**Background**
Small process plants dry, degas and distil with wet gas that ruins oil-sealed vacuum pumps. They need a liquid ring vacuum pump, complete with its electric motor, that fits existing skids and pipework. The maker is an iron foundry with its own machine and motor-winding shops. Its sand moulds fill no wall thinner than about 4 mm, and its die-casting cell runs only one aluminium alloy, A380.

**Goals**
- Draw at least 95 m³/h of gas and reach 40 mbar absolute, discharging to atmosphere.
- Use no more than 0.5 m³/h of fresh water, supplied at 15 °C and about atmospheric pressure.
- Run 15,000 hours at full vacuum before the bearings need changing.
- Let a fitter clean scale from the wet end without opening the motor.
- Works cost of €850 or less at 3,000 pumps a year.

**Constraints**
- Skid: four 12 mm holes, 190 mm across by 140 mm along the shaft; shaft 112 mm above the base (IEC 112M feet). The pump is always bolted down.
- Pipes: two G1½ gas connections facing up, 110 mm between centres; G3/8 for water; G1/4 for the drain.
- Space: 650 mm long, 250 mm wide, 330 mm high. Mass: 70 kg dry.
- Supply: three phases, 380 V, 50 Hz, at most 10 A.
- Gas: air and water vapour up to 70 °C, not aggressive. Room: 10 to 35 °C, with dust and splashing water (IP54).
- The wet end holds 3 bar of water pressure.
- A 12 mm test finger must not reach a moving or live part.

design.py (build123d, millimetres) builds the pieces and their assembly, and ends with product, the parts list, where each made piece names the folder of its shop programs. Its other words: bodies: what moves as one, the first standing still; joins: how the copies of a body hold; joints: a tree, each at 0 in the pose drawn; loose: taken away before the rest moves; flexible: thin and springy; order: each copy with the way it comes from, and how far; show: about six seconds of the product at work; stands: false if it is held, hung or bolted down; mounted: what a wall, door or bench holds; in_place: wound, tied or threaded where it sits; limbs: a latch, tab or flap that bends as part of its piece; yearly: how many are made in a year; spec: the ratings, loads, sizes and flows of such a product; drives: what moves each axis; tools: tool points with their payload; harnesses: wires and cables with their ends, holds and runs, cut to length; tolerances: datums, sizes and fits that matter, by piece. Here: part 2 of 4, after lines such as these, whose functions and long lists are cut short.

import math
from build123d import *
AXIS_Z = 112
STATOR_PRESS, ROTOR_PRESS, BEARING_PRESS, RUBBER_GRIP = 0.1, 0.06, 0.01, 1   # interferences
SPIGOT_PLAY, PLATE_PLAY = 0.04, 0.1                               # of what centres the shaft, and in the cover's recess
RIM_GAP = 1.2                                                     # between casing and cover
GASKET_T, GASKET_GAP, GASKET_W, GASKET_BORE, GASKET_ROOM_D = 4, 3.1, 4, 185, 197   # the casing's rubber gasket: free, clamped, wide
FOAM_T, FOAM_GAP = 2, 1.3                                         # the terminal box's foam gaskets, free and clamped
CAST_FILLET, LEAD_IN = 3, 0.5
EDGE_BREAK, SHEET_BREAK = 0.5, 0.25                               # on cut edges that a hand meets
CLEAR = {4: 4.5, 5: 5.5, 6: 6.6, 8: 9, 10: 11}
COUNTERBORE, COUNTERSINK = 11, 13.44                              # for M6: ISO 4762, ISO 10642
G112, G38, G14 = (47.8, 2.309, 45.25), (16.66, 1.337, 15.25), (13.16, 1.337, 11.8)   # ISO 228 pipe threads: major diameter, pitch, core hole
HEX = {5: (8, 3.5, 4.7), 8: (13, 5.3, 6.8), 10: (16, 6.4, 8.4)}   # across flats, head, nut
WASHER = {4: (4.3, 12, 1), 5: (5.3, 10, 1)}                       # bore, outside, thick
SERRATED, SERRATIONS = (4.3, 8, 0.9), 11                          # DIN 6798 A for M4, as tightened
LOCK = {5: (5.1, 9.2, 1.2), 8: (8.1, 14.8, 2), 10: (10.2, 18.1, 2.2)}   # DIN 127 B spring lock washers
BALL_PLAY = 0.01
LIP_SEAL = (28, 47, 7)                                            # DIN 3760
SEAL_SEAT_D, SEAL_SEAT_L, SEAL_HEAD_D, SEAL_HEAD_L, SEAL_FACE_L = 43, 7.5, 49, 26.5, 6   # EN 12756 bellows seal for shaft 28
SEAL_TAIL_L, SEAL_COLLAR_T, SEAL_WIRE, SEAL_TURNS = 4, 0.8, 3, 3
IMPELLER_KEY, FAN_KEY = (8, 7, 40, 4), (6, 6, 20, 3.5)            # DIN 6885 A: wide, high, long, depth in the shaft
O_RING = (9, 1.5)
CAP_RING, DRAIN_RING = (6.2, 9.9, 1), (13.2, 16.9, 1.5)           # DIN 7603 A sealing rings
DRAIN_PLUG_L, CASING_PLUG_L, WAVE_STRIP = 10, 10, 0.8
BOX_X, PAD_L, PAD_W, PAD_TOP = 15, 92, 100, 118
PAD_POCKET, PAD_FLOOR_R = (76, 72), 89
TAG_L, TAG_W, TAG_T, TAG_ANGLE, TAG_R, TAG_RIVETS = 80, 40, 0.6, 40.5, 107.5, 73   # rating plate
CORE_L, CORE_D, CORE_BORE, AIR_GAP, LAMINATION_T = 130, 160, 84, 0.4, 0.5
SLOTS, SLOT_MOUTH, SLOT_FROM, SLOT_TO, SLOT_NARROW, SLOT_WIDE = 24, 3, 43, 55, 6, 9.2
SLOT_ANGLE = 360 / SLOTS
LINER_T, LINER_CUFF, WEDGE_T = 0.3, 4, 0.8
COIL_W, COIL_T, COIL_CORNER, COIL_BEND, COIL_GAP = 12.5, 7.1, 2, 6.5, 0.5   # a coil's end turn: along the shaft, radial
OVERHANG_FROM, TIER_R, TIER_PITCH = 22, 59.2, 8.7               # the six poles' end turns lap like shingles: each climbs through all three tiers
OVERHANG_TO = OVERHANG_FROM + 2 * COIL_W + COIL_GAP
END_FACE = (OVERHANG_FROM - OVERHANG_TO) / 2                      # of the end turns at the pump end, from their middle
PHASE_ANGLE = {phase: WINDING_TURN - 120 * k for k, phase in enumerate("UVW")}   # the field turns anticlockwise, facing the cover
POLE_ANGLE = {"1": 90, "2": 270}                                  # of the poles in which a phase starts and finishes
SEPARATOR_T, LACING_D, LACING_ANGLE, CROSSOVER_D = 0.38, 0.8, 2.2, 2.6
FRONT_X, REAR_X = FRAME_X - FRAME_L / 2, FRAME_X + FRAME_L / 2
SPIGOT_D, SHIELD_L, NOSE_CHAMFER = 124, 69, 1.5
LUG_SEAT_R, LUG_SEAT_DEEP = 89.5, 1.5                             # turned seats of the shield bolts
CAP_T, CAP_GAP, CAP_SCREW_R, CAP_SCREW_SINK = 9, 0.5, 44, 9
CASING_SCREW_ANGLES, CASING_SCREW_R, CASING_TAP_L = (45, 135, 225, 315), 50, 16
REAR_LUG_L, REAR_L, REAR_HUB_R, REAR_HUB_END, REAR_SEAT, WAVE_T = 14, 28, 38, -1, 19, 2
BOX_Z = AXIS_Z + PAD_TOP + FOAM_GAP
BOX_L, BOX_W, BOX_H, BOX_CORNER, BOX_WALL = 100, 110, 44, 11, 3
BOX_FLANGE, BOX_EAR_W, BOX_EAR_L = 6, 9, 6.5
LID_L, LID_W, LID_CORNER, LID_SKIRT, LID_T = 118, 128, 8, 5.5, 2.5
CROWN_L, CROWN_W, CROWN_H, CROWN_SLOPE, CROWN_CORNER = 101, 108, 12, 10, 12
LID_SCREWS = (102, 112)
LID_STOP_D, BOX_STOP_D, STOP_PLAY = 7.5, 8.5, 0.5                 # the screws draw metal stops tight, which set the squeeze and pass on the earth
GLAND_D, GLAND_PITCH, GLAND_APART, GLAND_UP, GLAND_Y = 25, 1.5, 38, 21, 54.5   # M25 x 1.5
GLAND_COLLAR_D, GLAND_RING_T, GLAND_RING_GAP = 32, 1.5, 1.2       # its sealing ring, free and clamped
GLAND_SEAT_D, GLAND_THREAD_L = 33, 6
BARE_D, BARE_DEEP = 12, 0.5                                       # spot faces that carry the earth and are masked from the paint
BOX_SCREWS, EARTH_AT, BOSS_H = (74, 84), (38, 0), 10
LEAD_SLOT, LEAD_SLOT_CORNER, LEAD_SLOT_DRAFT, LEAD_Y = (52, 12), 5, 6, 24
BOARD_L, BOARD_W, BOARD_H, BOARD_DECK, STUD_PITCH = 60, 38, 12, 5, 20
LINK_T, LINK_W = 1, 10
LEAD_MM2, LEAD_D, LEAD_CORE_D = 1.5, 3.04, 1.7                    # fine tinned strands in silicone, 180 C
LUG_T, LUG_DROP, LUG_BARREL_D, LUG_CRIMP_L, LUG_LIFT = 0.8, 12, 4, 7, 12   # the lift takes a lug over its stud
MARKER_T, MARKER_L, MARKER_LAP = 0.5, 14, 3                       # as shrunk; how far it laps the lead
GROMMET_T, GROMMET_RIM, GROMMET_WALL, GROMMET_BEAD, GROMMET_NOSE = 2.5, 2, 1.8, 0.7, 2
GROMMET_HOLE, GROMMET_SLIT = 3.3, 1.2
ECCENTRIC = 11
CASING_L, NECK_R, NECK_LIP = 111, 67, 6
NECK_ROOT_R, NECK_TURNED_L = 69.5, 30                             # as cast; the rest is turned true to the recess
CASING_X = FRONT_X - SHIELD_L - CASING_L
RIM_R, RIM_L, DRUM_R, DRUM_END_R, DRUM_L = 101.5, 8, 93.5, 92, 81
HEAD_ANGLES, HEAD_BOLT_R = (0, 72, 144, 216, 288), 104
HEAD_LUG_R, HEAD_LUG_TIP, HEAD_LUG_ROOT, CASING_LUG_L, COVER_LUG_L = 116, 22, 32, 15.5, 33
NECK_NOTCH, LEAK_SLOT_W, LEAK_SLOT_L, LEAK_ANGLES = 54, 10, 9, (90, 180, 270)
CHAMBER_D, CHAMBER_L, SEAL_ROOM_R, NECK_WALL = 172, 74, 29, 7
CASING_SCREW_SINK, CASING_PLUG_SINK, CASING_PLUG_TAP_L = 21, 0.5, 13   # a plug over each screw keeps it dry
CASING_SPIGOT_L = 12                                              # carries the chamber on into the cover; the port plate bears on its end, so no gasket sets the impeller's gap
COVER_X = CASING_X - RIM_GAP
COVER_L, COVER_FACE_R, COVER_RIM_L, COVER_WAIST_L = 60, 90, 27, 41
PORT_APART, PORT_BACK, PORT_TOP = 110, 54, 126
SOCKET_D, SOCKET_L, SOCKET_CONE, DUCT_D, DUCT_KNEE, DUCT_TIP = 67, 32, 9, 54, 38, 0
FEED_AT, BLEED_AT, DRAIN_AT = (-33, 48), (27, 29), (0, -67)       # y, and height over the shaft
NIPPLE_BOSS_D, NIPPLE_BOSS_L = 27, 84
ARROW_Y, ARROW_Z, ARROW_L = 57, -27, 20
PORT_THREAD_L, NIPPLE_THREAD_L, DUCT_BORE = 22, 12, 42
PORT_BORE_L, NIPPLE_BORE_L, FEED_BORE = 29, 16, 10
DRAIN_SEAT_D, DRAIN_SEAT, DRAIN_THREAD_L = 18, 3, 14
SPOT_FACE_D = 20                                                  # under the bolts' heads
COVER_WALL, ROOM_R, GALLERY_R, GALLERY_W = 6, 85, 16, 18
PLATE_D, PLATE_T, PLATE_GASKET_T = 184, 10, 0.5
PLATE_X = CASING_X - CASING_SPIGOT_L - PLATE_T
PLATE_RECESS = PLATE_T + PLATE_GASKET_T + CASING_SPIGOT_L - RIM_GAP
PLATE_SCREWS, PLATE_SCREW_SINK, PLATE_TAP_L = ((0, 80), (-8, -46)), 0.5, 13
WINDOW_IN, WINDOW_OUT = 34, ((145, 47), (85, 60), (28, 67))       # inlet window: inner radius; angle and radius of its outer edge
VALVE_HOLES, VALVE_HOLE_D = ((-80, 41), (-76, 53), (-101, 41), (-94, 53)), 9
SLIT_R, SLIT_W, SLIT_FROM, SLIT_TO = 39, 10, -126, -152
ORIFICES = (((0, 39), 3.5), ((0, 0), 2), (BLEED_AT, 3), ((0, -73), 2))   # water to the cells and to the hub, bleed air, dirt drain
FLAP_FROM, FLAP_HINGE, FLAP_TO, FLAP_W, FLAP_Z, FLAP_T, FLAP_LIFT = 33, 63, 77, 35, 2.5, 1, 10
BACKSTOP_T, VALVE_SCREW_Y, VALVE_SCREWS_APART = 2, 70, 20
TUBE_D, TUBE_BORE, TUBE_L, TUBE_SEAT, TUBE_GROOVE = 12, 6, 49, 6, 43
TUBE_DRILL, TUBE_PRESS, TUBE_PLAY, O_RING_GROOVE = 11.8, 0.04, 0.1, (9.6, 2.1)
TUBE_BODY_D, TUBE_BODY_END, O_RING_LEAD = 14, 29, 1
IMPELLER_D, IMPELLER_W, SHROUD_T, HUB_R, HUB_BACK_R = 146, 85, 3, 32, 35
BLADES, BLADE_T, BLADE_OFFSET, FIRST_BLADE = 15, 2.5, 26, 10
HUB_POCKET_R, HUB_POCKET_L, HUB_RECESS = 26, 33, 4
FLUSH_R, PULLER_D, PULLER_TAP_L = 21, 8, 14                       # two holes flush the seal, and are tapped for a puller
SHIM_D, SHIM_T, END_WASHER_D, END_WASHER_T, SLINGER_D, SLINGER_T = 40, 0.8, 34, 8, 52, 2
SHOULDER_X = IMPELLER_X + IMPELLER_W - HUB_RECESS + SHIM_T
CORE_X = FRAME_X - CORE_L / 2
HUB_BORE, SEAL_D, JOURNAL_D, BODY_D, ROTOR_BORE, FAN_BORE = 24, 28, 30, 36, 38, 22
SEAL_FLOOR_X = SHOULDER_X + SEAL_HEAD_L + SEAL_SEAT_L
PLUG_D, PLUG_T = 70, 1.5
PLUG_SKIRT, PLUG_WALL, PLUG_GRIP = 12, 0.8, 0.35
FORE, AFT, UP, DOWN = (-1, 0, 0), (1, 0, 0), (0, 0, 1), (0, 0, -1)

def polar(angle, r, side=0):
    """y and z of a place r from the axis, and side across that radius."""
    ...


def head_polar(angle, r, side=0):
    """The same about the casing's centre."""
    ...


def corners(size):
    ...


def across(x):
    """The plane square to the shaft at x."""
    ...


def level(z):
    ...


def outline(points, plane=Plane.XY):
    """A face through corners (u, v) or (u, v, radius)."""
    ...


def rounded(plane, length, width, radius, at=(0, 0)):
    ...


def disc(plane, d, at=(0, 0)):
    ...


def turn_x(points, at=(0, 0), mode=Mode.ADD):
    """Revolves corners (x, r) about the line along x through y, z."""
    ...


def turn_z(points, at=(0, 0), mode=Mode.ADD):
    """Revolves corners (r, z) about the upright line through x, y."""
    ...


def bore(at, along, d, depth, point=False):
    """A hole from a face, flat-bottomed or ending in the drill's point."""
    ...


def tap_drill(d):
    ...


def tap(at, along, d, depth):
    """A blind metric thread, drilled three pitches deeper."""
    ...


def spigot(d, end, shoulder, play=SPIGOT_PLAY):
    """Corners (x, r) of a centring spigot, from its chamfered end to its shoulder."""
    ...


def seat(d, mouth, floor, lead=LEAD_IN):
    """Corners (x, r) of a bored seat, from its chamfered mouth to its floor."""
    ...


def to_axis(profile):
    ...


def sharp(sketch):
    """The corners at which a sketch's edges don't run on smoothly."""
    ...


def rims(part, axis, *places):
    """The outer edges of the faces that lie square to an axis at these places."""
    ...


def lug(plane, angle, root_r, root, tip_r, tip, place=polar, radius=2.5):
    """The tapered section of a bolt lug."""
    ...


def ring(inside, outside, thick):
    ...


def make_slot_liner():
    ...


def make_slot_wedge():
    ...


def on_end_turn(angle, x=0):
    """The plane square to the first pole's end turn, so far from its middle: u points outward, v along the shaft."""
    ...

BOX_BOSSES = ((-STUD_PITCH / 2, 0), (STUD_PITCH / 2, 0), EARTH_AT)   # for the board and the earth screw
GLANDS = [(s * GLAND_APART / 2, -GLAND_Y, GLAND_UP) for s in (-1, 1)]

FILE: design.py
def box_room():
    """The room with its bosses, a thicker wall for the glands' threads, and two slots for the leads."""
    x, y = BOX_L / 2 + 0.5 - BOX_WALL, BOX_W / 2 + 0.5 - BOX_WALL
    with BuildPart() as room:
        extrude(outline([(-x, 2 - y, 7), (x, 2 - y, 7), (x, y, 8), (-x, y, 8)], level(BOX_H)), BOX_WALL - BOX_H, taper=1.5)
        for at in BOX_BOSSES:
            turn_z([(0, 1), (5.5, 1), (5, BOSS_H), (0, BOSS_H)], at, Mode.SUBTRACT)
        fillet(room.edges().group_by(Axis.Z)[0], 1)
        for s in (-1, 1):
            extrude(rounded(level(BOX_WALL), *LEAD_SLOT, LEAD_SLOT_CORNER, (0, s * LEAD_Y)), -BOX_WALL, taper=LEAD_SLOT_DRAFT)
    return room.part


def box_pins():
    """Cored leads of the tapped holes."""
    holes = [(at, BOSS_H, 5, BOSS_H - 2) for at in BOX_BOSSES] + [(at, BOX_H, 4, BOX_EAR_L - 2) for at in corners(LID_SCREWS)]
    return [Solid.make_cone(tap_drill(d) / 2 - 0.1, tap_drill(d) / 2 - 0.4, depth, Plane((*at, z), z_dir=DOWN)) for at, z, d, depth in holes]


def stops(screws, d, mode=Mode.ADD):
    """Bosses under z = 0, as high as a clamped foam gasket."""
    for at in corners(screws):
        extrude(disc(Plane.XY, d, at), -FOAM_GAP, taper=3, mode=mode)


def terminal_box_body():
    """As die cast."""
    with BuildPart() as box:
        extrude(rounded(level(BOX_H), BOX_L + 1, BOX_W + 1, BOX_CORNER), -BOX_H, taper=1)
        fillet(box.edges().group_by(Axis.Z)[0], 2)
        extrude(rounded(level(BOX_H), BOX_L + 2 * BOX_FLANGE, BOX_W + 2 * BOX_FLANGE, 5), -BOX_WALL, taper=3)
        fillet(box.edges(Select.NEW), 0.8)
        for x, y in corners(LID_SCREWS):
            with BuildSketch(level(BOX_H)):
                SlotCenterPoint((x - math.copysign(2, x), y - math.copysign(2, y)), (x, y), BOX_EAR_W)
            extrude(amount=-BOX_EAR_L, taper=2)
        stops(BOX_SCREWS, BOX_STOP_D)
        add([box_room(), *box_pins()], mode=Mode.SUBTRACT)
    return box.part


def make_terminal_box():
    with BuildPart() as box:
        add(terminal_box_body())
        for at in BOX_BOSSES:
            bore((*at, BOSS_H), DOWN, 5, BOSS_H)
        for at in GLANDS:
            bore(at, (0, 1, 0), GLAND_D, GLAND_THREAD_L)
            bore(at, (0, -1, 0), GLAND_SEAT_D, 2)
        for at in corners(BOX_SCREWS):
            bore((*at, -FOAM_GAP), UP, CLEAR[5], FOAM_GAP + BOX_WALL)
            bore((*at, BOX_WALL), DOWN, BARE_D, BARE_DEEP)
        bore((*EARTH_AT, BOSS_H), DOWN, BARE_D, BARE_DEEP)
        for at in corners(LID_SCREWS):
            bore((*at, BOX_H), DOWN, 4, BOX_EAR_L)
    return box.part


def crown_section(z, inset, corner):
    x, y = CROWN_L / 2 - inset, CROWN_W / 2 - inset
    return outline([(x, corner - y, 3), (x, y - corner, 3), (x - corner, y, 3), (corner - x, y, 3),
                    (-x, y - corner, 3), (-x, corner - y, 3), (corner - x, -y, 3), (x - corner, -y, 3)], level(z))


def lid_room():
    """The skirt's recess and the hollow of the crown."""
    with BuildPart() as room:
        extrude(rounded(level(-LID_SKIRT), LID_L - 3.6, LID_W - 3.6, LID_CORNER - 2), LID_SKIRT, taper=3)
        fillet(room.edges().group_by(Axis.Z)[-1], 0.6)
        loft([crown_section(0, 1.5, CROWN_CORNER - 1), crown_section(CROWN_H, CROWN_SLOPE + 1.5, CROWN_CORNER / 2 - 1)], ruled=True)
        fillet(room.edges().group_by(Axis.Z)[-1], 1.5)
        stops(LID_SCREWS, LID_STOP_D, Mode.SUBTRACT)
    return room.part


def make_terminal_lid():
    """A skirted rim under a faceted crown; the origin is on the gasket face."""
    with BuildPart() as lid:
        extrude(rounded(level(-LID_SKIRT), LID_L, LID_W, LID_CORNER), LID_SKIRT + LID_T, taper=3)
        fillet(lid.edges().group_by(Axis.Z)[-1], 2)
        loft([crown_section(LID_T, 0, CROWN_CORNER), crown_section(LID_T + CROWN_H, CROWN_SLOPE, CROWN_CORNER / 2)], ruled=True)
        fillet(lid.edges().group_by(Axis.Z)[-1], 2)
        fillet(lid.faces().filter_by(Axis.Z).sort_by(Axis.Z)[1].inner_wires().edges(), 1)
        add(lid_room(), mode=Mode.SUBTRACT)
        for at in corners(LID_SCREWS):
            bore((*at, -FOAM_GAP), UP, CLEAR[4], FOAM_GAP + LID_T)
    return lid.part


def make_lid_gasket():
    """Notched round the stops, so that the screws lie outside the seal."""
    notch = LID_STOP_D + STOP_PLAY
    with BuildPart() as gasket:
        with BuildSketch() as frame:
            Rectangle(BOX_L + 2 * BOX_FLANGE + 0.6, BOX_W + 2 * BOX_FLANGE + 0.6)
            RectangleRounded(BOX_L - 2, BOX_W - 2, BOX_CORNER + 2, mode=Mode.SUBTRACT)
            with GridLocations(LID_SCREWS[0] + notch, LID_SCREWS[1] + notch, 2, 2):
                RectangleRounded(2 * notch, 2 * notch, notch / 2, mode=Mode.SUBTRACT)
            fillet(sharp(frame.sketch_local), 1)
        extrude(amount=FOAM_T)
    return gasket.part


def make_box_gasket():
    with BuildPart() as gasket:
        with BuildSketch():
            RectangleRounded(PAD_L, PAD_W, 5)
            RectangleRounded(*PAD_POCKET, 8, mode=Mode.SUBTRACT)
            with Locations(corners(BOX_SCREWS)):
                Circle((BOX_STOP_D + STOP_PLAY) / 2, mode=Mode.SUBTRACT)
        extrude(amount=FOAM_T)
    return gasket.part


STUDS = [(i * STUD_PITCH, s * STUD_PITCH / 2) for s in (-1, 1) for i in (-1, 0, 1)]   # U1 V1 W1, then W2 U2 V2


def make_terminal_board():
    """Six studs, whose heads are trapped in pockets underneath."""
    with BuildPart() as board:
        extrude(rounded(level(0), BOARD_L, BOARD_W, 4), BOARD_H, taper=1)
        with BuildSketch(level(BOARD_H - BOARD_DECK)):
            with Locations(STUDS):
                RegularPolygon(HEX[5][0] / 2 + 0.1, 6, major_radius=False)
        extrude(amount=BOARD_DECK - BOARD_H, taper=-1, mode=Mode.SUBTRACT)
        for at in STUDS:
            extrude(disc(level(BOARD_H), 5.2, at), -BOARD_H, taper=-1, mode=Mode.SUBTRACT)
        for s in (-1, 1):
            turn_z([(0, 0), (CLEAR[5] / 2, 0), (CLEAR[5] / 2 + 0.1, 4), (5, 4), (5.2, BOARD_H), (0, BOARD_H)], (s * STUD_PITCH / 2, 0), Mode.SUBTRACT)
    return board.part


def make_terminal_link():
    with BuildPart() as link:
        with BuildSketch():
            SlotCenterToCenter(STUD_PITCH, LINK_W, rotation=90)
            with GridLocations(1, STUD_PITCH, 1, 2):
                Circle(CLEAR[5] / 2, mode=Mode.SUBTRACT)
        extrude(amount=LINK_T)
    return link.part


def make_lead_grommet():
    """Snaps into a slot of the box's floor, guides three leads clear of its edges, and keeps dropped washers out of the motor.
    The leads are pressed in sideways through the slits. The origin is on the floor."""
    def section(z, grow):
        return rounded(level(z), LEAD_SLOT[0] + 2 * grow, LEAD_SLOT[1] + 2 * grow, LEAD_SLOT_CORNER + grow)

    waist = -BOX_WALL * math.tan(math.radians(LEAD_SLOT_DRAFT))
    with BuildPart() as grommet:
        extrude(section(0, GROMMET_RIM), GROMMET_T)
        fillet(grommet.edges().group_by(Axis.Z)[-1], 1)
        extrude(section(0, 0), -BOX_WALL, taper=LEAD_SLOT_DRAFT)
        extrude(section(-BOX_WALL, waist + GROMMET_BEAD), -GROMMET_NOSE, taper=30)
        extrude(section(0, -GROMMET_WALL), -BOX_WALL - GROMMET_NOSE, mode=Mode.SUBTRACT)
        with BuildSketch():
            with GridLocations(STUD_PITCH, 1, 3, 1):
                Circle(GROMMET_HOLE / 2)
                Rectangle(GROMMET_SLIT, LEAD_SLOT[1], align=(Align.CENTER, Align.MAX))
        extrude(amount=BOX_WALL + GROMMET_NOSE, both=True, mode=Mode.SUBTRACT)
    return grommet.part


def make_rating_plate():
    with BuildPart() as plate:
        with BuildSketch():
            RectangleRounded(TAG_L, TAG_W, 1)
            with GridLocations(TAG_RIVETS, 1, 2, 1):
                Circle(1.2, mode=Mode.SUBTRACT)
        extrude(amount=TAG_T)
    return plate.part


# ---- Pump head
def head_lugs(plane):
    """The five lugs on the rims of casing and cover."""
    return Sketch() + [lug(plane, angle, COVER_FACE_R - 2, HEAD_LUG_ROOT, HEAD_LUG_R, HEAD_LUG_TIP, head_polar, 3) for angle in HEAD_ANGLES]


def cast_lugs(length, draft):
    """The lugs from the rim to their rounded ends."""
    with BuildPart() as lugs:
        extrude(head_lugs(across(0)), length, taper=draft)
        fillet(lugs.edges().group_by(Axis.X)[-(length > 0)], 2)
    return lugs.part


HEAD_BOLTS = [head_polar(angle, HEAD_BOLT_R) for angle in HEAD_ANGLES]
CASING_SCREWS = [polar(angle, CASING_SCREW_R) for angle in CASING_SCREW_ANGLES]
SEAL_FLOOR, NECK_END = SEAL_FLOOR_X - CASING_X, CASING_L + NECK_LIP
SEAL_MOUTH, SEAL_BOSS_END = SEAL_FLOOR - SEAL_SEAT_L + 0.5, SEAL_FLOOR + 3
# The working chamber; the seal's room and its seat to EN 12756; the recess for the shield's spigot
CHAMBER = [*seat(CHAMBER_D, -CASING_SPIGOT_L, CHAMBER_L)[:2], (CHAMBER_L, CHAMBER_D / 2, 1.2)]
SEAL_ROOM = [(CHAMBER_L, SEAL_ROOM_R), (SEAL_MOUTH, SEAL_ROOM_R - 1, 2), *seat(SEAL_SEAT_D, SEAL_MOUTH, SEAL_FLOOR, 1.5), (SEAL_FLOOR, SEAL_D / 2 + 2.5),
             (CASING_L, SEAL_D / 2 + 2.5)]
NECK_RECESS = seat(SPIGOT_D, NECK_END, CASING_L)
CASING_SPIGOT = spigot(PLATE_D, -CASING_SPIGOT_L, 0, PLATE_PLAY)
NECK = [(NECK_END, NECK_R), (NECK_END - NECK_TURNED_L, NECK_R, 1.2), (NECK_END - NECK_TURNED_L, NECK_ROOT_R)]


def casing_body():
    """Spigot, drum, lugs and neck, before they are bored."""
    with BuildPart() as hollow:
        # Leakage room in the neck: four pockets round the seal boss, between the screw ribs
        with BuildSketch(across(NECK_END)) as pockets:
            Circle(NECK_R - NECK_WALL)
            Circle(SEAL_ROOM_R + 5.5, mode=Mode.SUBTRACT)
            for angle in CASING_SCREW_ANGLES[:2]:
                Rectangle(24, 2 * NECK_R, rotation=angle, mode=Mode.SUBTRACT)
            fillet(pockets.vertices(), 5)
        extrude(amount=DRUM_L - NECK_END, taper=2)
        fillet(hollow.edges().group_by(Axis.X)[0], CAST_FILLET)
        turn_x(to_axis([(NECK_END, SEAL_ROOM_R + 9), (SEAL_BOSS_END, SEAL_ROOM_R + 8.5, 2)]))
    with BuildPart() as casing:
        turn_x(to_axis([*CASING_SPIGOT, (0, RIM_R), (RIM_L, RIM_R - 0.3, 2), (RIM_L + 3.5, DRUM_R, 3), (DRUM_L, DRUM_END_R, 4)]), (0, ECCENTRIC))
        add(cast_lugs(CASING_LUG_L, 1.5))
        fillet(casing.edges(Select.NEW), CAST_FILLET)
        turn_x(to_axis([(DRUM_L - 2, NECK_ROOT_R + 5), (DRUM_L, NECK_ROOT_R + 5), (DRUM_L, NECK_ROOT_R + 0.2, 3), *NECK[::-1]]))
        add(hollow.part, mode=Mode.SUBTRACT)
    return casing.part


def make_casing():
    with BuildPart() as casing:
        add(casing_body())
        chamfer(rims(casing, Axis.X, 0, NECK_END - NECK_TURNED_L, NECK_END), EDGE_BREAK)
        turn_x(to_axis(CHAMBER), (0, ECCENTRIC), Mode.SUBTRACT)
        turn_x(to_axis(SEAL_ROOM + NECK_RECESS[::-1]), mode=Mode.SUBTRACT)
        # Notches and leakage slots at both sides, and a slot underneath
        with BuildSketch(across(CASING_L)):
            Rectangle(3 * NECK_R, NECK_NOTCH)
        extrude(amount=NECK_LIP, mode=Mode.SUBTRACT)
        for angle in LEAK_ANGLES:
            with BuildSketch(Plane((NECK_END, *polar(angle, NECK_R + 2)), x_dir=AFT, z_dir=(0, *polar(angle, 1)))):
                SlotOverall(2 * (NECK_LIP + LEAK_SLOT_L), LEAK_SLOT_W)
            extrude(amount=-2 * NECK_WALL, mode=Mode.SUBTRACT)
        for at in CASING_SCREWS:
            bore((CHAMBER_L, *at), AFT, CLEAR[8], CASING_L - CHAMBER_L)
            bore((CHAMBER_L, *at), AFT, G38[2], CASING_SCREW_SINK)
            bore((CHAMBER_L, *at), AFT, G38[0], CASING_PLUG_TAP_L)
        for at in HEAD_BOLTS:
            bore((0, *at), AFT, 8, CASING_LUG_L)
    return casing.part


def gallery_section(plane, wall=0):
    """The water gallery in the middle of the cover; with wall, its outside."""
    with BuildSketch(plane) as gallery:
        Circle(GALLERY_R + wall)
        with Locations((0, FEED_AT[1] / 2)):
            SlotCenterToCenter(FEED_AT[1], GALLERY_W + 2 * wall, rotation=90)
        fillet(gallery.vertices().filter_by_position(Axis.Y, 1, FEED_AT[1] / 2), 12 - wall)
    return gallery.sketch


def chamber_sections(plane):
    """Suction and discharge chamber, either side of the wall that carries the gallery and the bosses of the port plate's screws."""
    half, (y, z), far = COVER_WALL / 2, PLATE_SCREWS[1], 2 * RIM_R
    walls = outline([(half, far), (-half, far), (-half, -GALLERY_R), (y - half, z + half), (-far, z + half), (-far, z - half), (y + half, z - half), (half, -GALLERY_R)])
    gallery = gallery_section(Plane.XY, COVER_WALL)
    with BuildSketch(plane) as chambers:
        with Locations((0, ECCENTRIC)):
            Circle(ROOM_R)
        add([walls, gallery], mode=Mode.SUBTRACT)
        with Locations(*PLATE_SCREWS):
            Circle(8, mode=Mode.SUBTRACT)
        fillet(sharp(chambers.sketch_local), 4.5)
    return chambers.sketch


def duct_section(y, d, tip):
    """Half the section of an upright duct that closes downward in a long round."""
    with BuildSketch(Plane((-PORT_BACK, y, 0), x_dir=AFT, z_dir=(0, -1, 0))) as section:
        with BuildLine():
            Polyline((d / 2, DUCT_KNEE), (d / 2, PORT_TOP), (0, PORT_TOP), (0, tip))
            Bezier((0, tip), (d / 2, tip), (d / 2, DUCT_KNEE), weights=[1, math.sqrt(0.5), 1])
        make_face()
    return section.sketch


PORTS = (-PORT_APART / 2, PORT_APART / 2)
COVER_FLOOR = COVER_WALL - COVER_L
FEED_END, BLEED_END, DRAIN_END = COVER_FLOOR + 4, COVER_FLOOR + 8, COVER_FLOOR + 5   # where the three small ports open inside


def cover_rooms():
    """Suction and discharge chambers with their ducts, and the gallery with its arm to the feed."""
    face = -NIPPLE_BOSS_L
    arm, arm_l = ((FEED_AT[0] + 1) / 2, FEED_AT[1]), -FEED_AT[0] + GALLERY_W - 3
    with BuildPart() as gallery:
        extrude(gallery_section(across(0)), COVER_FLOOR, taper=1)
        fillet(gallery.edges().group_by(Axis.X)[0], CAST_FILLET)
    with BuildPart() as feed:
        extrude(rounded(across(COVER_FLOOR + 1), arm_l, GALLERY_W - 4, 6, arm), 11)
        fillet(feed.faces().filter_by(Axis.X).edges(), CAST_FILLET)
    with BuildPart() as rooms:
        extrude(chamber_sections(across(0)), COVER_FLOOR, taper=1.2)
        fillet(rooms.edges().group_by(Axis.X)[0], CAST_FILLET)
        turn_x(to_axis([(COVER_FLOOR - 1, 13), (DRAIN_END, 11, 2)]), DRAIN_AT, Mode.SUBTRACT)
        for y in PORTS:
            revolve(duct_section(y, DUCT_BORE, DUCT_TIP + COVER_WALL), Axis((-PORT_BACK, y, 0), UP))
        extrude(rounded(across(face), arm_l + 10, GALLERY_W + 6, 11, arm), COVER_FLOOR + 17 - face, mode=Mode.SUBTRACT)
        fillet(rooms.edges(Select.NEW), 2)
        extrude(disc(across(face), NIPPLE_BOSS_D, FEED_AT), COVER_FLOOR - 2 - face, mode=Mode.SUBTRACT)
        extrude(rounded(across(face), 2 * NIPPLE_BOSS_D - 12, NIPPLE_BOSS_D + 1, 13, (BLEED_AT[0] - 7, BLEED_AT[1])), BLEED_END - face, mode=Mode.SUBTRACT)
        add([gallery.part, feed.part])
    return rooms.part


def cover_body():
    """The outside as it is cast."""
    with BuildPart() as cover:
        turn_x(to_axis([(0, RIM_R), (-COVER_RIM_L, RIM_R - 1, 12), (-COVER_WAIST_L, COVER_FACE_R + 1, 12), (-COVER_L, COVER_FACE_R, 3)]), (0, ECCENTRIC))
        # Ducts, bosses for water feed and air bleed, lugs and sockets, all blended into the body
        for y in PORTS:
            revolve(duct_section(y, DUCT_D, DUCT_TIP), Axis((-PORT_BACK, y, 0), UP))
            fillet(cover.edges(Select.NEW), 5)
        for at in (FEED_AT, BLEED_AT):
            turn_x(to_axis([(COVER_FLOOR, NIPPLE_BOSS_D / 2 + 1), (-NIPPLE_BOSS_L, NIPPLE_BOSS_D / 2)]), at)
            fillet(cover.edges(Select.NEW), 2)
        add(cast_lugs(-COVER_LUG_L - LUG_SEAT_DEEP, 1.2))
        fillet(cover.edges(Select.NEW), CAST_FILLET)
        low = PORT_TOP - SOCKET_L
        for y in PORTS:
            turn_z([(0, PORT_TOP), (SOCKET_D / 2, PORT_TOP), (SOCKET_D / 2, low, 3), (DUCT_D / 2 - 1, low - SOCKET_CONE), (0, low - SOCKET_CONE)], (-PORT_BACK, y))
            fillet(cover.edges(Select.NEW), 3)
        # Raised arrows: in on the inlet side, out on the other
        for s in (-1, 1):
            arrow = [(-1.5, -0.5), (1.5, -0.5), (1.5, 0.1), (4, 0.1), (0, 0.5), (-4, 0.1), (-1.5, 0.1)]
            extrude(outline([(s * ARROW_Y + u, ARROW_Z + s * v * ARROW_L) for u, v in arrow], across(-COVER_L)), -1.5)
    return cover.part


GASKET_FLOOR = RIM_GAP - GASKET_GAP
COVER_RECESS = [(0, GASKET_ROOM_D / 2), (GASKET_FLOOR, GASKET_ROOM_D / 2), *seat(PLATE_D, GASKET_FLOOR, -PLATE_RECESS)]   # for gasket, spigot and port plate


def make_cover():
    face = -NIPPLE_BOSS_L
    with BuildPart() as cover:
        add(cover_body())
        chamfer(rims(cover, Axis.X, 0, face) + rims(cover, Axis.Z, PORT_TOP), EDGE_BREAK)
        add(cover_rooms(), mode=Mode.SUBTRACT)
        turn_x(to_axis(COVER_RECESS), (0, ECCENTRIC), Mode.SUBTRACT)
        # ISO 228: G1 1/2 gas ports, G3/8 feed and bleed, G1/4 drain
        for y in PORTS:
            r, end = G112[0] / 2, PORT_TOP - PORT_THREAD_L
            turn_z([(0, PORT_TOP), (r + 1, PORT_TOP), (r, PORT_TOP - 1), (r, end), (0, end)], (-PORT_BACK, y), Mode.SUBTRACT)
            bore((-PORT_BACK, y, PORT_TOP), DOWN, G112[2], PORT_BORE_L)
        for at in (FEED_AT, BLEED_AT):
            turn_x(to_axis(seat(G38[0], face, face + NIPPLE_THREAD_L)), at, Mode.SUBTRACT)
            bore((face, *at), AFT, G38[2], NIPPLE_BORE_L, point=True)
        bore((face, *FEED_AT), AFT, FEED_BORE, FEED_END - face)
        turn_x(to_axis([(face, TUBE_D / 2), (BLEED_END - O_RING_LEAD, TUBE_D / 2), (BLEED_END, TUBE_D / 2 + O_RING_LEAD)]), BLEED_AT, Mode.SUBTRACT)
        bore((-COVER_L, *DRAIN_AT), AFT, G14[0], DRAIN_THREAD_L)
        turn_x(to_axis(seat(DRAIN_SEAT_D, -COVER_L, DRAIN_SEAT - COVER_L)), DRAIN_AT, Mode.SUBTRACT)
        for at in HEAD_BOLTS:
            bore((0, *at), FORE, CLEAR[8], COVER_LUG_L)
            bore((-COVER_LUG_L, *at), FORE, SPOT_FACE_D, 12)
        for at in PLATE_SCREWS:
            tap((-PLATE_RECESS, *at), FORE, 6, PLATE_TAP_L)
    return cover.part


def make_casing_gasket():
    """Lies round the casing's spigot and fills the cover's rebate to 80%. With the port plate seated it is squeezed 0.9, give or take 0.17
    for plate, plate gasket, spigot and recess: 18 to 27%. That takes 6 kN at most."""
    return ring(GASKET_BORE, GASKET_BORE + 2 * GASKET_W, GASKET_T)


def make_plate_gasket():
    """Seals the cover's three rooms from each other."""
    rooms = [chamber_sections(Plane.XY), gallery_section(Plane.XY)]
    with BuildPart() as gasket:
        with BuildSketch():
            with Locations((0, ECCENTRIC)):
                Circle(PLATE_D / 2 - 0.25)
            add(rooms, mode=Mode.SUBTRACT)
            with Locations(*PLATE_SCREWS):
                Circle(CLEAR[6] / 2, mode=Mode.SUBTRACT)
        extrude(amount=PLATE_GASKET_T)
    return gasket.part


def port_sections():
    """The inlet window, which widens as the cells grow, and the last outlet, a slit."""
    first, middle, last = WINDOW_OUT
    with BuildSketch(across(0)) as window:
        with BuildLine():
            ThreePointArc(*[polar(*p) for p in WINDOW_OUT])
            Line(polar(*last), polar(last[0], WINDOW_IN))
            ThreePointArc(*[polar(p[0], WINDOW_IN) for p in (last, middle, first)])
            Line(polar(first[0], WINDOW_IN), polar(*first))
        make_face()
        fillet(window.vertices(), 4.5)
    with BuildSketch(across(0)) as slit:
        with BuildLine(mode=Mode.PRIVATE) as arc:
            ThreePointArc(*[polar(a, SLIT_R) for a in (SLIT_FROM, (SLIT_FROM + SLIT_TO) / 2, SLIT_TO)])
        SlotArc(arc.wire(), SLIT_W)
    return window.sketch, slit.sketch


VALVE_SCREWS = [(VALVE_SCREW_Y, FLAP_Z + s * VALVE_SCREWS_APART / 2) for s in (-1, 1)]


def make_port_plate():
    """Times the cells; the origin is on the cover's side."""
    sink = COUNTERSINK / 2 + PLATE_SCREW_SINK
    with BuildPart() as plate:
        turn_x(to_axis([*spigot(PLATE_D, 0, PLATE_T, PLATE_PLAY)[:2], *spigot(PLATE_D, PLATE_T, 0, PLATE_PLAY)[1::-1]]), (0, ECCENTRIC))
        for port in port_sections():
            extrude(port, PLATE_T, dir=AFT, mode=Mode.SUBTRACT)
        for hole in VALVE_HOLES:
            bore((0, *polar(*hole)), AFT, VALVE_HOLE_D, PLATE_T)
        for at, d in ORIFICES:
            bore((0, *at), AFT, d, PLATE_T)
        turn_x(to_axis(seat(TUBE_D, 0, TUBE_SEAT)), BLEED_AT, Mode.SUBTRACT)
        bore((0, *BLEED_AT), AFT, TUBE_DRILL, TUBE_SEAT + 0.6, point=True)
        for at in VALVE_SCREWS:
            bore((0, *at), AFT, 5, PLATE_T)
        for at in PLATE_SCREWS:
            turn_x(to_axis([(0, CLEAR[6] / 2), (PLATE_T - sink + CLEAR[6] / 2, CLEAR[6] / 2), (PLATE_T, sink)]), at, Mode.SUBTRACT)
    return plate.part


def valve_holes(thick):
    for s in (-1, 1):
        bore((VALVE_SCREW_Y - FLAP_HINGE, s * VALVE_SCREWS_APART / 2, 0), UP, CLEAR[5], thick)

def make_valve_flap():
    """Lies over the four early outlet holes and bends about its y axis."""
    with BuildPart() as flap:
        extrude(rounded(Plane.XY, FLAP_TO - FLAP_FROM, FLAP_W, 3, ((FLAP_FROM + FLAP_TO) / 2 - FLAP_HINGE, 0)), FLAP_T)
        valve_holes(FLAP_T)
    return flap.part


def make_valve_backstop():
    """Clamps the flap and limits its lift."""
    a, reach, heel, t = math.radians(FLAP_LIFT), FLAP_HINGE - FLAP_FROM, FLAP_TO - FLAP_HINGE, BACKSTOP_T
    tip = (-reach * math.cos(a), reach * math.sin(a))
    with BuildPart() as stop:
        extrude(outline([(heel, 0), (heel, t), (t * math.tan(a / 2), t, t), (tip[0] + t * math.sin(a), tip[1] + t * math.cos(a)), tip, (0, 0, 2 * t)], Plane.XZ),
                FLAP_W / 2, both=True)
        valve_holes(t)
    return stop.part


# The tube's outside from each end to its shoulder, as corners (z, r)
TUBE_FOOT = [(0, TUBE_D / 2 - 0.3), (1, (TUBE_D + TUBE_PRESS) / 2), (TUBE_SEAT, (TUBE_D + TUBE_PRESS) / 2), (TUBE_SEAT, TUBE_BODY_D / 2)]
TUBE_STEM = [(TUBE_L, TUBE_D / 2 - 0.6), (TUBE_L - 1.5, (TUBE_D - TUBE_PLAY) / 2), (TUBE_BODY_END, (TUBE_D - TUBE_PLAY) / 2), (TUBE_BODY_END, TUBE_BODY_D / 2)]


def make_cavitation_tube():
    """Pressed into the port plate."""
    root, wide = O_RING_GROOVE
    with BuildPart() as tube:
        turn_z([(r, z) for z, r in to_axis(TUBE_FOOT + TUBE_STEM[::-1])])
        with Locations((0, 0, TUBE_GROOVE - wide / 2)):
            add(ring(root, TUBE_D, wide), mode=Mode.SUBTRACT)
        bore((0, 0, 0), UP, TUBE_BORE, TUBE_L)
    return tube.part


IMPELLER_BACK = IMPELLER_W - HUB_RECESS
KEYWAY_TOP = HUB_BORE / 2 - IMPELLER_KEY[3] + IMPELLER_KEY[1] + 0.3
# The hub's pocket for the bolt, and from the back its recess for the shim and its bore, H7
HUB_POCKET = [(0, HUB_POCKET_R), (HUB_POCKET_L, HUB_POCKET_R, 1), (HUB_POCKET_L, HUB_BORE / 2)]
HUB_SEAT = [(IMPELLER_W, HUB_POCKET_R), (IMPELLER_BACK, HUB_POCKET_R, 1), *seat(HUB_BORE, IMPELLER_BACK, HUB_POCKET_L)]


def impeller_body(stock=0):
    """Straight blades that lean forward, on a conical hub with a back shroud."""
    r, shroud = IMPELLER_D / 2 + stock, IMPELLER_W - SHROUD_T
    with BuildPart() as impeller:
        turn_x(to_axis([(-stock, HUB_R - stock * (HUB_BACK_R - HUB_R) / shroud), (shroud, HUB_BACK_R, 4), (shroud, r), (IMPELLER_W + stock, r)]))
        with BuildSketch(across(-stock)):
            with PolarLocations(BLADE_OFFSET, BLADES, start_angle=FIRST_BLADE):
                Rectangle(BLADE_T, r, align=(Align.CENTER, Align.MAX))
            Circle(r, mode=Mode.INTERSECT)
        extrude(amount=IMPELLER_W + 2 * stock)
        fillet(impeller.edges(Select.NEW), 1)
    return impeller.part


def make_impeller():
    with BuildPart() as impeller:
        add(impeller_body())
        turn_x(to_axis(HUB_POCKET + HUB_SEAT[-2::-1]), mode=Mode.SUBTRACT)
        # Keyway to DIN 6885, and two holes that lead fresh water to the seal and take a puller's screws
        with BuildSketch(across(0)):
            Rectangle(IMPELLER_KEY[0], KEYWAY_TOP, align=(Align.CENTER, Align.MIN))
        extrude(amount=IMPELLER_W, mode=Mode.SUBTRACT)
        for s in (-1, 1):
            bore((0, s * FLUSH_R, 0), AFT, tap_drill(PULLER_D), IMPELLER_W)
            bore((HUB_POCKET_L, s * FLUSH_R, 0), AFT, PULLER_D, PULLER_TAP_L)
    return impeller.part


def make_impeller_washer():
    return ring(10.5, END_WASHER_D, END_WASHER_T)


def make_impeller_shim():
    """Backs the seal; its thickness is picked in steps of 0.05 to set the gap to the port plate."""
    return ring(HUB_BORE + 0.3, SHIM_D, SHIM_T)


def make_slinger():
    """Throws seal leakage off the shaft."""
    return ring(SEAL_D - RUBBER_GRIP, SLINGER_D, SLINGER_T)


def make_port_cap():
    """A tapered skirt wedges on the crests of the port's thread, ISO 228 G1 1/2."""
    r = G112[2] / 2
    with BuildPart() as cap:
        turn_z([(0, 0), (r - PLUG_WALL - 0.15, 0, 0.6), (r - PLUG_WALL, -PLUG_SKIRT), (r, -PLUG_SKIRT), (r + PLUG_GRIP, 0, 0.6),
                (PLUG_D / 2, 0), (PLUG_D / 2, PLUG_T, 1), (0, PLUG_T)])
    return cap.part


# ---- Bought parts
def hexagon(flats, z0, z1):
    """A chamfered hexagon, for heads and nuts."""
    corner, chamfer_h = flats / math.sqrt(3), 0.062 * flats
    with BuildPart() as head:
        with BuildSketch(level(z0)):
            RegularPolygon(corner, 6)
        extrude(amount=z1 - z0)
        turn_z([(0, z0), (flats / 2 - 0.01, z0), (corner + 0.01, z0 + chamfer_h), (corner + 0.01, z1 - chamfer_h), (flats / 2 - 0.01, z1), (0, z1)], mode=Mode.INTERSECT)
    return head.part


def shank(d, length):
    return [(0, -length), (d / 2 - 0.6, -length), (d / 2, 0.6 - length)]


def hex_socket(flats, top, depth):
    with BuildSketch(level(top)) as socket:
        RegularPolygon(flats / 2, 6, major_radius=False)
    extrude(socket.sketch, -depth, mode=Mode.SUBTRACT)


def make_hex_bolt(d, length):
    with BuildPart() as bolt:
        add(hexagon(HEX[d][0], 0, HEX[d][1]))
        turn_z(shank(d, length) + [(d / 2, 0), (0, 0)])
    return bolt.part


def make_nut(d):
    with BuildPart() as nut:
        add(hexagon(HEX[d][0], 0, HEX[d][2]))
        bore((0, 0, 0), UP, d, HEX[d][2])
    return nut.part


def make_cap_screw(d, length):
    head = {6: 10, 8: 13}[d] / 2
    with BuildPart() as screw:
        turn_z(shank(d, length) + [(d / 2, 0), (head, 0), (head, 0.9 * d), (0.9 * head, d), (0, d)])
        hex_socket({6: 5, 8: 6}[d], d, 0.55 * d)
    return screw.part


def make_pan_screw(d, length):
    head, high = {4: (8, 3.1), 5: (9.5, 3.7)}[d]
    with BuildPart() as screw:
        turn_z(shank(d, length) + [(d / 2, 0), (head / 2, 0), (head / 2, 0.6 * high, 0.2 * d), (0.55 * d, high, d), (0, high)])
        with BuildSketch(level(high)):
            Rectangle(d, d / 5)
            Rectangle(d / 5, d)
        extrude(amount=-0.6 * high, mode=Mode.SUBTRACT)
    return screw.part


def make_countersunk_screw(length):
    """ISO 10642 M6."""
    with BuildPart() as screw:
        turn_z(shank(6, length) + [(3, 3 - COUNTERSINK / 2), (COUNTERSINK / 2, 0), (0, 0)])
        hex_socket(4, 0, 2.6)
    return screw.part


def ball_track(size):
    """Radius of a bearing's row of balls, and how far the rings' shoulders stand from it."""
    return (size[0] + size[1]) / 4, 0.3 * size[3]


def raceway(size):
    with Locations((0, 0, size[2] / 2)):
        Torus(ball_track(size)[0], size[3] / 2 + BALL_PLAY, mode=Mode.SUBTRACT)


def make_bearing_inner(size):
    (d, _, wide, _, _), (r, shoulder) = size, ball_track(size)
    with BuildPart() as race:
        turn_z([(d / 2, 0, 0.6), (r - shoulder, 0), (r - shoulder, wide), (d / 2, wide, 0.6)])
        raceway(size)
    return race.part


def make_bearing_balls(size):
    """The balls in their cage."""
    (_, _, wide, ball, balls), (r, _) = size, ball_track(size)
    with BuildPart() as row:
        turn_z([(r + u, wide / 2 + v) for u, v in ((-2, -0.8), (2, -0.8), (2, 0.8), (-2, 0.8))])
        with Locations((0, 0, wide / 2)):
            with PolarLocations(r, balls, start_angle=90):
                Sphere(ball / 2)
    return row.part


def make_bearing_outer(size):
    """The outer ring with its two shields."""
    (_, d, wide, _, _), (r, shoulder) = size, ball_track(size)
    lip, land = r - shoulder + 0.3, r + shoulder
    side = [(land, 1), (lip, 1), (lip, 0.5), (land + 1, 0.5), (land + 1, 0), (d / 2, 0, 0.6)]
    with BuildPart() as race:
        turn_z(side + [(u, wide - z, *corner) for u, z, *corner in side[::-1]])
        raceway(size)
    return race.part


def make_lacing():
    """A loop of cord that binds the three tiers of end turns."""
    along, deep = OVERHANG_TO - OVERHANG_FROM + LACING_D, 2 * TIER_PITCH + COIL_T + LACING_D
    path = rounded(Plane.XY, deep, along, COIL_CORNER + LACING_D / 2).wire()
    with BuildPart() as loop:
        sweep(disc(Plane(path @ 0, z_dir=path % 0), LACING_D), path)
    return loop.part


def tie_eye(d, tier):
    """The middle of a lead tie's eye, from the middle of its loop."""
    return Pos(tier * TIER_PITCH, END_FACE - d / 2 - 1.5 * LACING_D)


def make_lead_tie(d, tier):
    """A loop of lacing cord round the end turns, with a hitch round the leads on their face."""
    with BuildPart() as tie:
        add(make_lacing())
        with Locations(tie_eye(d, tier)):
            Torus((d + LACING_D) / 2, LACING_D / 2)
    return tie.part


def make_wave_washer():
    """Three waves, drawn 0.2 into the ring that they press with 110 N."""
    t, top, far = WAVE_STRIP, WAVE_T + 0.2, 35
    wave = [(-far, 0), (-21, 0), (-3, top - t), (3, top - t), (21, 0), (far, 0)]
    with BuildPart() as third:
        extrude(outline(wave + [(u, v + t) for u, v in wave[::-1]], across(0)), far)
        revolve(outline([(26.5, -1), (30.5, -1), (30.5, top + 1), (26.5, top + 1)], Plane.XZ).rotate(Axis.Z, -60), Axis.Z, 120, mode=Mode.INTERSECT)
    with BuildPart() as washer:
        with PolarLocations(0, 3):
            add(third.part)
    return washer.part


def make_lip_seal():
    inner, outer, wide = LIP_SEAL[0] / 2, LIP_SEAL[1] / 2 + 0.05, LIP_SEAL[2]
    with BuildPart() as seal:
        turn_z([(inner + 0.6, 0), (outer, 0), (outer, wide), (outer - 2, wide), (outer - 2, 2), (inner + 3, 2), (inner + 3, wide - 1), (inner + 1, wide - 1),
                (inner, wide - 2), (inner, wide - 2.6), (inner + 0.6, 2)])
    return seal.part


def make_seal_seat():
    """The fixed ring of the mechanical seal; its lapped face is at z = 0."""
    return ring(SEAL_D + 1.5, SEAL_SEAT_D - 4, SEAL_SEAT_L - 1.5)


def make_seal_cup():
    inner, outer = SEAL_SEAT_D / 2 - 2, (SEAL_SEAT_D + RUBBER_GRIP) / 2
    with BuildPart() as cup:
        turn_z([(inner, 1), (outer, 1), (outer, SEAL_SEAT_L, 0.8), (inner - 3, SEAL_SEAT_L), (inner - 3, SEAL_SEAT_L - 1.5), (inner, SEAL_SEAT_L - 1.5)])
    return cup.part


def make_seal_bellows():
    """Grips the shaft at its tail, z = 0, and carries the carbon face beyond one fold."""
    grip, r, socket = (SEAL_D - RUBBER_GRIP) / 2, SEAL_D / 2, SEAL_HEAD_L - SEAL_FACE_L
    with BuildPart() as bellows:
        turn_z([(grip, 0), (r + 6, 0), (r + 6, SEAL_TAIL_L), (r + 2, SEAL_TAIL_L), (r + 2, 10), (r + 4.5, 11, 1), (r + 4.5, 15, 1), (r + 3, 16), (r + 3, socket - 2),
                (r + 7, socket - 2), (r + 7, socket + 3), (r + 5, socket + 3), (r + 5, socket), (r + 1, socket), (r + 1, 15), (r + 3, 13, 1), (grip, 10)])
    return bellows.part


SEAL_SPRING_L = SEAL_HEAD_L - SEAL_FACE_L - 2 - SEAL_TAIL_L - 2 * SEAL_COLLAR_T


def seal_collar(r, sleeve):
    """An angle ring between the spring and a shoulder of the bellows, whose neck it grips."""
    t, outer = SEAL_COLLAR_T, SEAL_HEAD_D / 2
    with BuildPart() as collar:
        turn_z([(r, 0), (outer, 0), (outer, t), (r + t, t), (r + t, sleeve), (r, sleeve)])
    return collar.part


def make_seal_drive_collar():
    return seal_collar(SEAL_D / 2 + 2, 5)


def make_seal_face_collar():
    return seal_collar(SEAL_D / 2 + 3, 2.2)


def make_seal_spring():
    """Its ends are ground flat on the collars. 2.5 turns work, at 3.6 N/mm: as fitted it gives 61 N, which is 0.2 MPa on the carbon face."""
    r, pitch = SEAL_HEAD_D / 2 - SEAL_WIRE, SEAL_SPRING_L / SEAL_TURNS
    with BuildPart() as spring:
        with BuildLine():
            path = Helix(pitch, SEAL_SPRING_L, r)
        sweep(disc(Plane(path @ 0, z_dir=path % 0), SEAL_WIRE), path, is_frenet=True)
        extrude(disc(Plane.XY, SEAL_HEAD_D), SEAL_SPRING_L, mode=Mode.INTERSECT)
    return spring.part


def make_seal_face():
    r = SEAL_D / 2
    with BuildPart() as face:
        turn_z([(r + 1, 0), (r + 5, 0), (r + 5, SEAL_FACE_L - 2), (r + 4, SEAL_FACE_L - 2), (r + 4, SEAL_FACE_L), (r + 1, SEAL_FACE_L)])
    return face.part


def make_lock_washer(d):
    """DIN 127 B, pressed flat."""
    inside, outside, thick = LOCK[d]
    with BuildPart() as washer:
        add(ring(inside, outside, thick))
        Box(outside, 1, 3 * thick, align=(Align.MAX, Align.CENTER, Align.CENTER), mode=Mode.SUBTRACT)
    return washer.part


def make_serrated_washer():
    """DIN 6798 A."""
    _, outside, thick = SERRATED
    with BuildPart() as washer:
        add(ring(*SERRATED))
        with PolarLocations(outside / 2, SERRATIONS):
            Box(2, 0.3, 3 * thick, mode=Mode.SUBTRACT)
    return washer.part


def make_key(size):
    with BuildPart() as key:
        with BuildSketch():
            SlotOverall(size[2], size[0])
        extrude(amount=size[1])
    return key.part


def make_circlip(size):
    groove, thick, wide = size
    ears = [(s * 3.5, groove / 2 + 2.2) for s in (-1, 1)]
    with BuildPart() as clip:
        with BuildSketch():
            with Locations((0, -0.6)):
                Circle(groove / 2 + wide - 0.6)
            with Locations(ears):
                Circle(2.4)
                Circle(1, mode=Mode.SUBTRACT)
            Circle(groove / 2, mode=Mode.SUBTRACT)
            Rectangle(2.6, groove, align=(Align.CENTER, Align.MIN), mode=Mode.SUBTRACT)
        extrude(amount=thick)
    return clip.part


def make_cable_gland():
    """Hexagon body and domed nut, shut by its membrane until a cable is fitted."""
    r, collar, high = GLAND_D / 2, GLAND_COLLAR_D / 2, 29
    with BuildPart() as gland:
        turn_z([(0, -8), (r, -8), (r, 0), (collar, 0), (collar, 1.5), (r, 1.5), (r, 9), (14.5, 9), (14.5, high, 5), (0, high)])
        add(hexagon(30, 1.5, 6.5))
        add(hexagon(30, 8, 20.5))
        bore((0, 0, high), DOWN, 18, 6)
        bore((0, 0, -8), UP, 18, high + 0.5)
    return gland.part


def make_eyebolt():
    """DIN 580 M8."""
    with BuildPart() as eye:
        turn_z(shank(8, 13) + [(4, 0), (10, 0), (10, 3, 1), (6, 6), (0, 6)])
        with Locations((0, 0, 18)):
            Torus(14, 4, rotation=(0, 90, 0))
    return eye.part


def make_drain_plug():
    with BuildPart() as plug:
        turn_z(shank(G14[0], DRAIN_PLUG_L) + [(G14[0] / 2, 0), (8.5, 0), (8.5, 1.5), (0, 1.5)])
        add(hexagon(12, 1, 5.5))
    return plug.part


def make_casing_plug():
    """DIN 906 R3/8."""
    with BuildPart() as plug:
        turn_z(shank(G38[0], CASING_PLUG_L) + [(G38[0] / 2, 0), (0, 0)])
        hex_socket(8, 0, 5)
    return plug.part


def make_drive_rivet():
    with BuildPart() as rivet:
        turn_z([(0, -5), (0.8, -5), (1.02, -4.5), (1.02, 0), (1.9, 0), (1.9, 1.3, 1.2), (0, 1.3)])
    return rivet.part


def make_lead_lug():
    """A ring lug whose barrel is angled down beside the board."""
    reach = LEAD_Y - STUD_PITCH / 2
    with BuildPart() as terminal:
        with BuildSketch():
            Circle(4.75)
            Rectangle(4.4, reach + 2.2, align=(Align.CENTER, Align.MIN))
            Circle(2.65, mode=Mode.SUBTRACT)
        extrude(amount=LUG_T)
        extrude(disc(Plane.XY, LUG_BARREL_D, (0, reach)), -LUG_DROP)
        bore((0, reach, -LUG_DROP), UP, LEAD_CORE_D, LUG_CRIMP_L)
    return terminal.part


def make_lead_marker():
    """Shrunk over a lug's barrel and the end of its lead."""
    barrel, lead, top = LUG_BARREL_D / 2, LEAD_D / 2, MARKER_L - MARKER_LAP
    inside = [(barrel, top), (barrel, 0), (lead, -1), (lead, -MARKER_LAP)]
    with BuildPart() as marker:
        turn_z(inside + [(r + MARKER_T, z) for r, z in inside[::-1]])
    return marker.part


def make_washer(size):
    return ring(*size)


def make_o_ring():
    with BuildPart() as seal:
        Torus(sum(O_RING) / 2, O_RING[1] / 2)
    return seal.part


# ---- Places
def on_axis(x, angle=0):
    return Location((x, 0, AXIS_Z), (angle, 0, 0))


def facing(way, x, at=(0, 0)):
    """A piece's z along the shaft, at y and a height over it."""
    return Location(Plane((x, at[0], AXIS_Z + at[1]), x_dir=(0, 1, 0), z_dir=way))


def radial(x, angle, r):
    return on_axis(x, angle) * Pos(0, 0, r)


def in_box(x, y, z):
    return Pos(BOX_X + x, y, BOX_Z + z)


STUD_NUT_Z = BOSS_H + BOARD_H
LUG_Z = STUD_NUT_Z + HEX[5][2]
LINK_Z = LUG_Z + LUG_T
BOX_SEAT_Z, EARTH_Z = BOX_WALL - BARE_DEEP, BOSS_H - BARE_DEEP
TERMINAL_LOCK_Z, EARTH_LOCK_Z = LINK_Z + LINK_T + WASHER[5][2], EARTH_Z + 2 * WASHER[5][2]
LEAD_HOLES = [(x, math.copysign(LEAD_Y, y)) for x, y in STUDS]
CAP_SCREW_X = FRONT_X - SHIELD_L + CAP_SCREW_SINK
CASING_SCREW_X = CASING_X + CHAMBER_L + CASING_SCREW_SINK
PORT_X, PORT_Z = COVER_X - PORT_BACK, AXIS_Z + PORT_TOP
TUBE_X = PLATE_X + TUBE_SEAT
SEAL_SPRING_X = SHOULDER_X + SEAL_TAIL_L + SEAL_COLLAR_T
SLOT_PLACES = [on_axis(CORE_X - LINER_CUFF, (k + 0.5) * SLOT_ANGLE) for k in range(SLOTS)]
OVERHANGS = (CORE_X - OVERHANG_TO, CORE_X + CORE_L + OVERHANG_FROM)
POLES = [(phase, angle + turn) for phase, angle in PHASE_ANGLE.items() for turn in (0, 180)]
SEPARATOR_PLACES = [on_axis(x, angle) for x in OVERHANGS for _, angle in POLES]
LACING_PLACES = [place * Location(on_end_turn(s * LACING_ANGLE, (OVERHANG_TO - OVERHANG_FROM) / 2)) for place in SEPARATOR_PLACES for s in (-1, 1)]
DRAIN_X = COVER_X - COVER_L + DRAIN_SEAT


def round_end_turns(pole, angle=0):
    """The section of the three tiers at the pump end, so far from the middle of a pole: x points outward, y aft, z against the angle."""
    turn = PHASE_ANGLE[pole[0]] + POLE_ANGLE[pole[1]] - POLE_ANGLE["1"]
    return on_axis(OVERHANGS[0], turn) * Location(on_end_turn(angle, -END_FACE))


# The starts climb on the inlet side, the finishes on the other, tied at the middles of these poles; the first tie of the finishes lies the other way round
TIE_POLES = {"1": ("V2", "U1", "W2"), "2": ("W1", "U2", "V1")}
TIE_PLACES = {side: [round_end_turns(pole) * Rot(0, 180 * (pole == "W1"), 0) for pole in poles] for side, poles in TIE_POLES.items()}


if __name__ == "__main__":
    liner, wedge, lip_seal, gland, link, lead_lug = make_slot_liner(), make_slot_wedge(), make_lip_seal(), make_cable_gland(), make_terminal_link(), make_lead_lug()
    washer5, cap_ring, gland_ring = (make_washer(size) for size in (WASHER[5], CAP_RING, (GLAND_D, GLAND_COLLAR_D, GLAND_RING_T)))
    serrated, lock5, lock8, casing_plug = make_serrated_washer(), make_lock_washer(5), make_lock_washer(8), make_casing_plug()
    cover_bolt, front_bolt, rear_bolt, foot_bolt, stud = (make_hex_bolt(*size) for size in ((8, 50), (8, 40), (8, 30), (10, 30), (5, 20)))
    nut5, nut10, long_screw = make_nut(5), make_nut(10), make_pan_screw(5, 12)
    casing_screw, cap_screw, plate_screw = make_cap_screw(8, 30), make_cap_screw(6, 35), make_countersunk_screw(20)
    port_cap, rivet, small_screw, washer4 = make_port_cap(), make_drive_rivet(), make_pan_screw(4, 8), make_washer(WASHER[4])
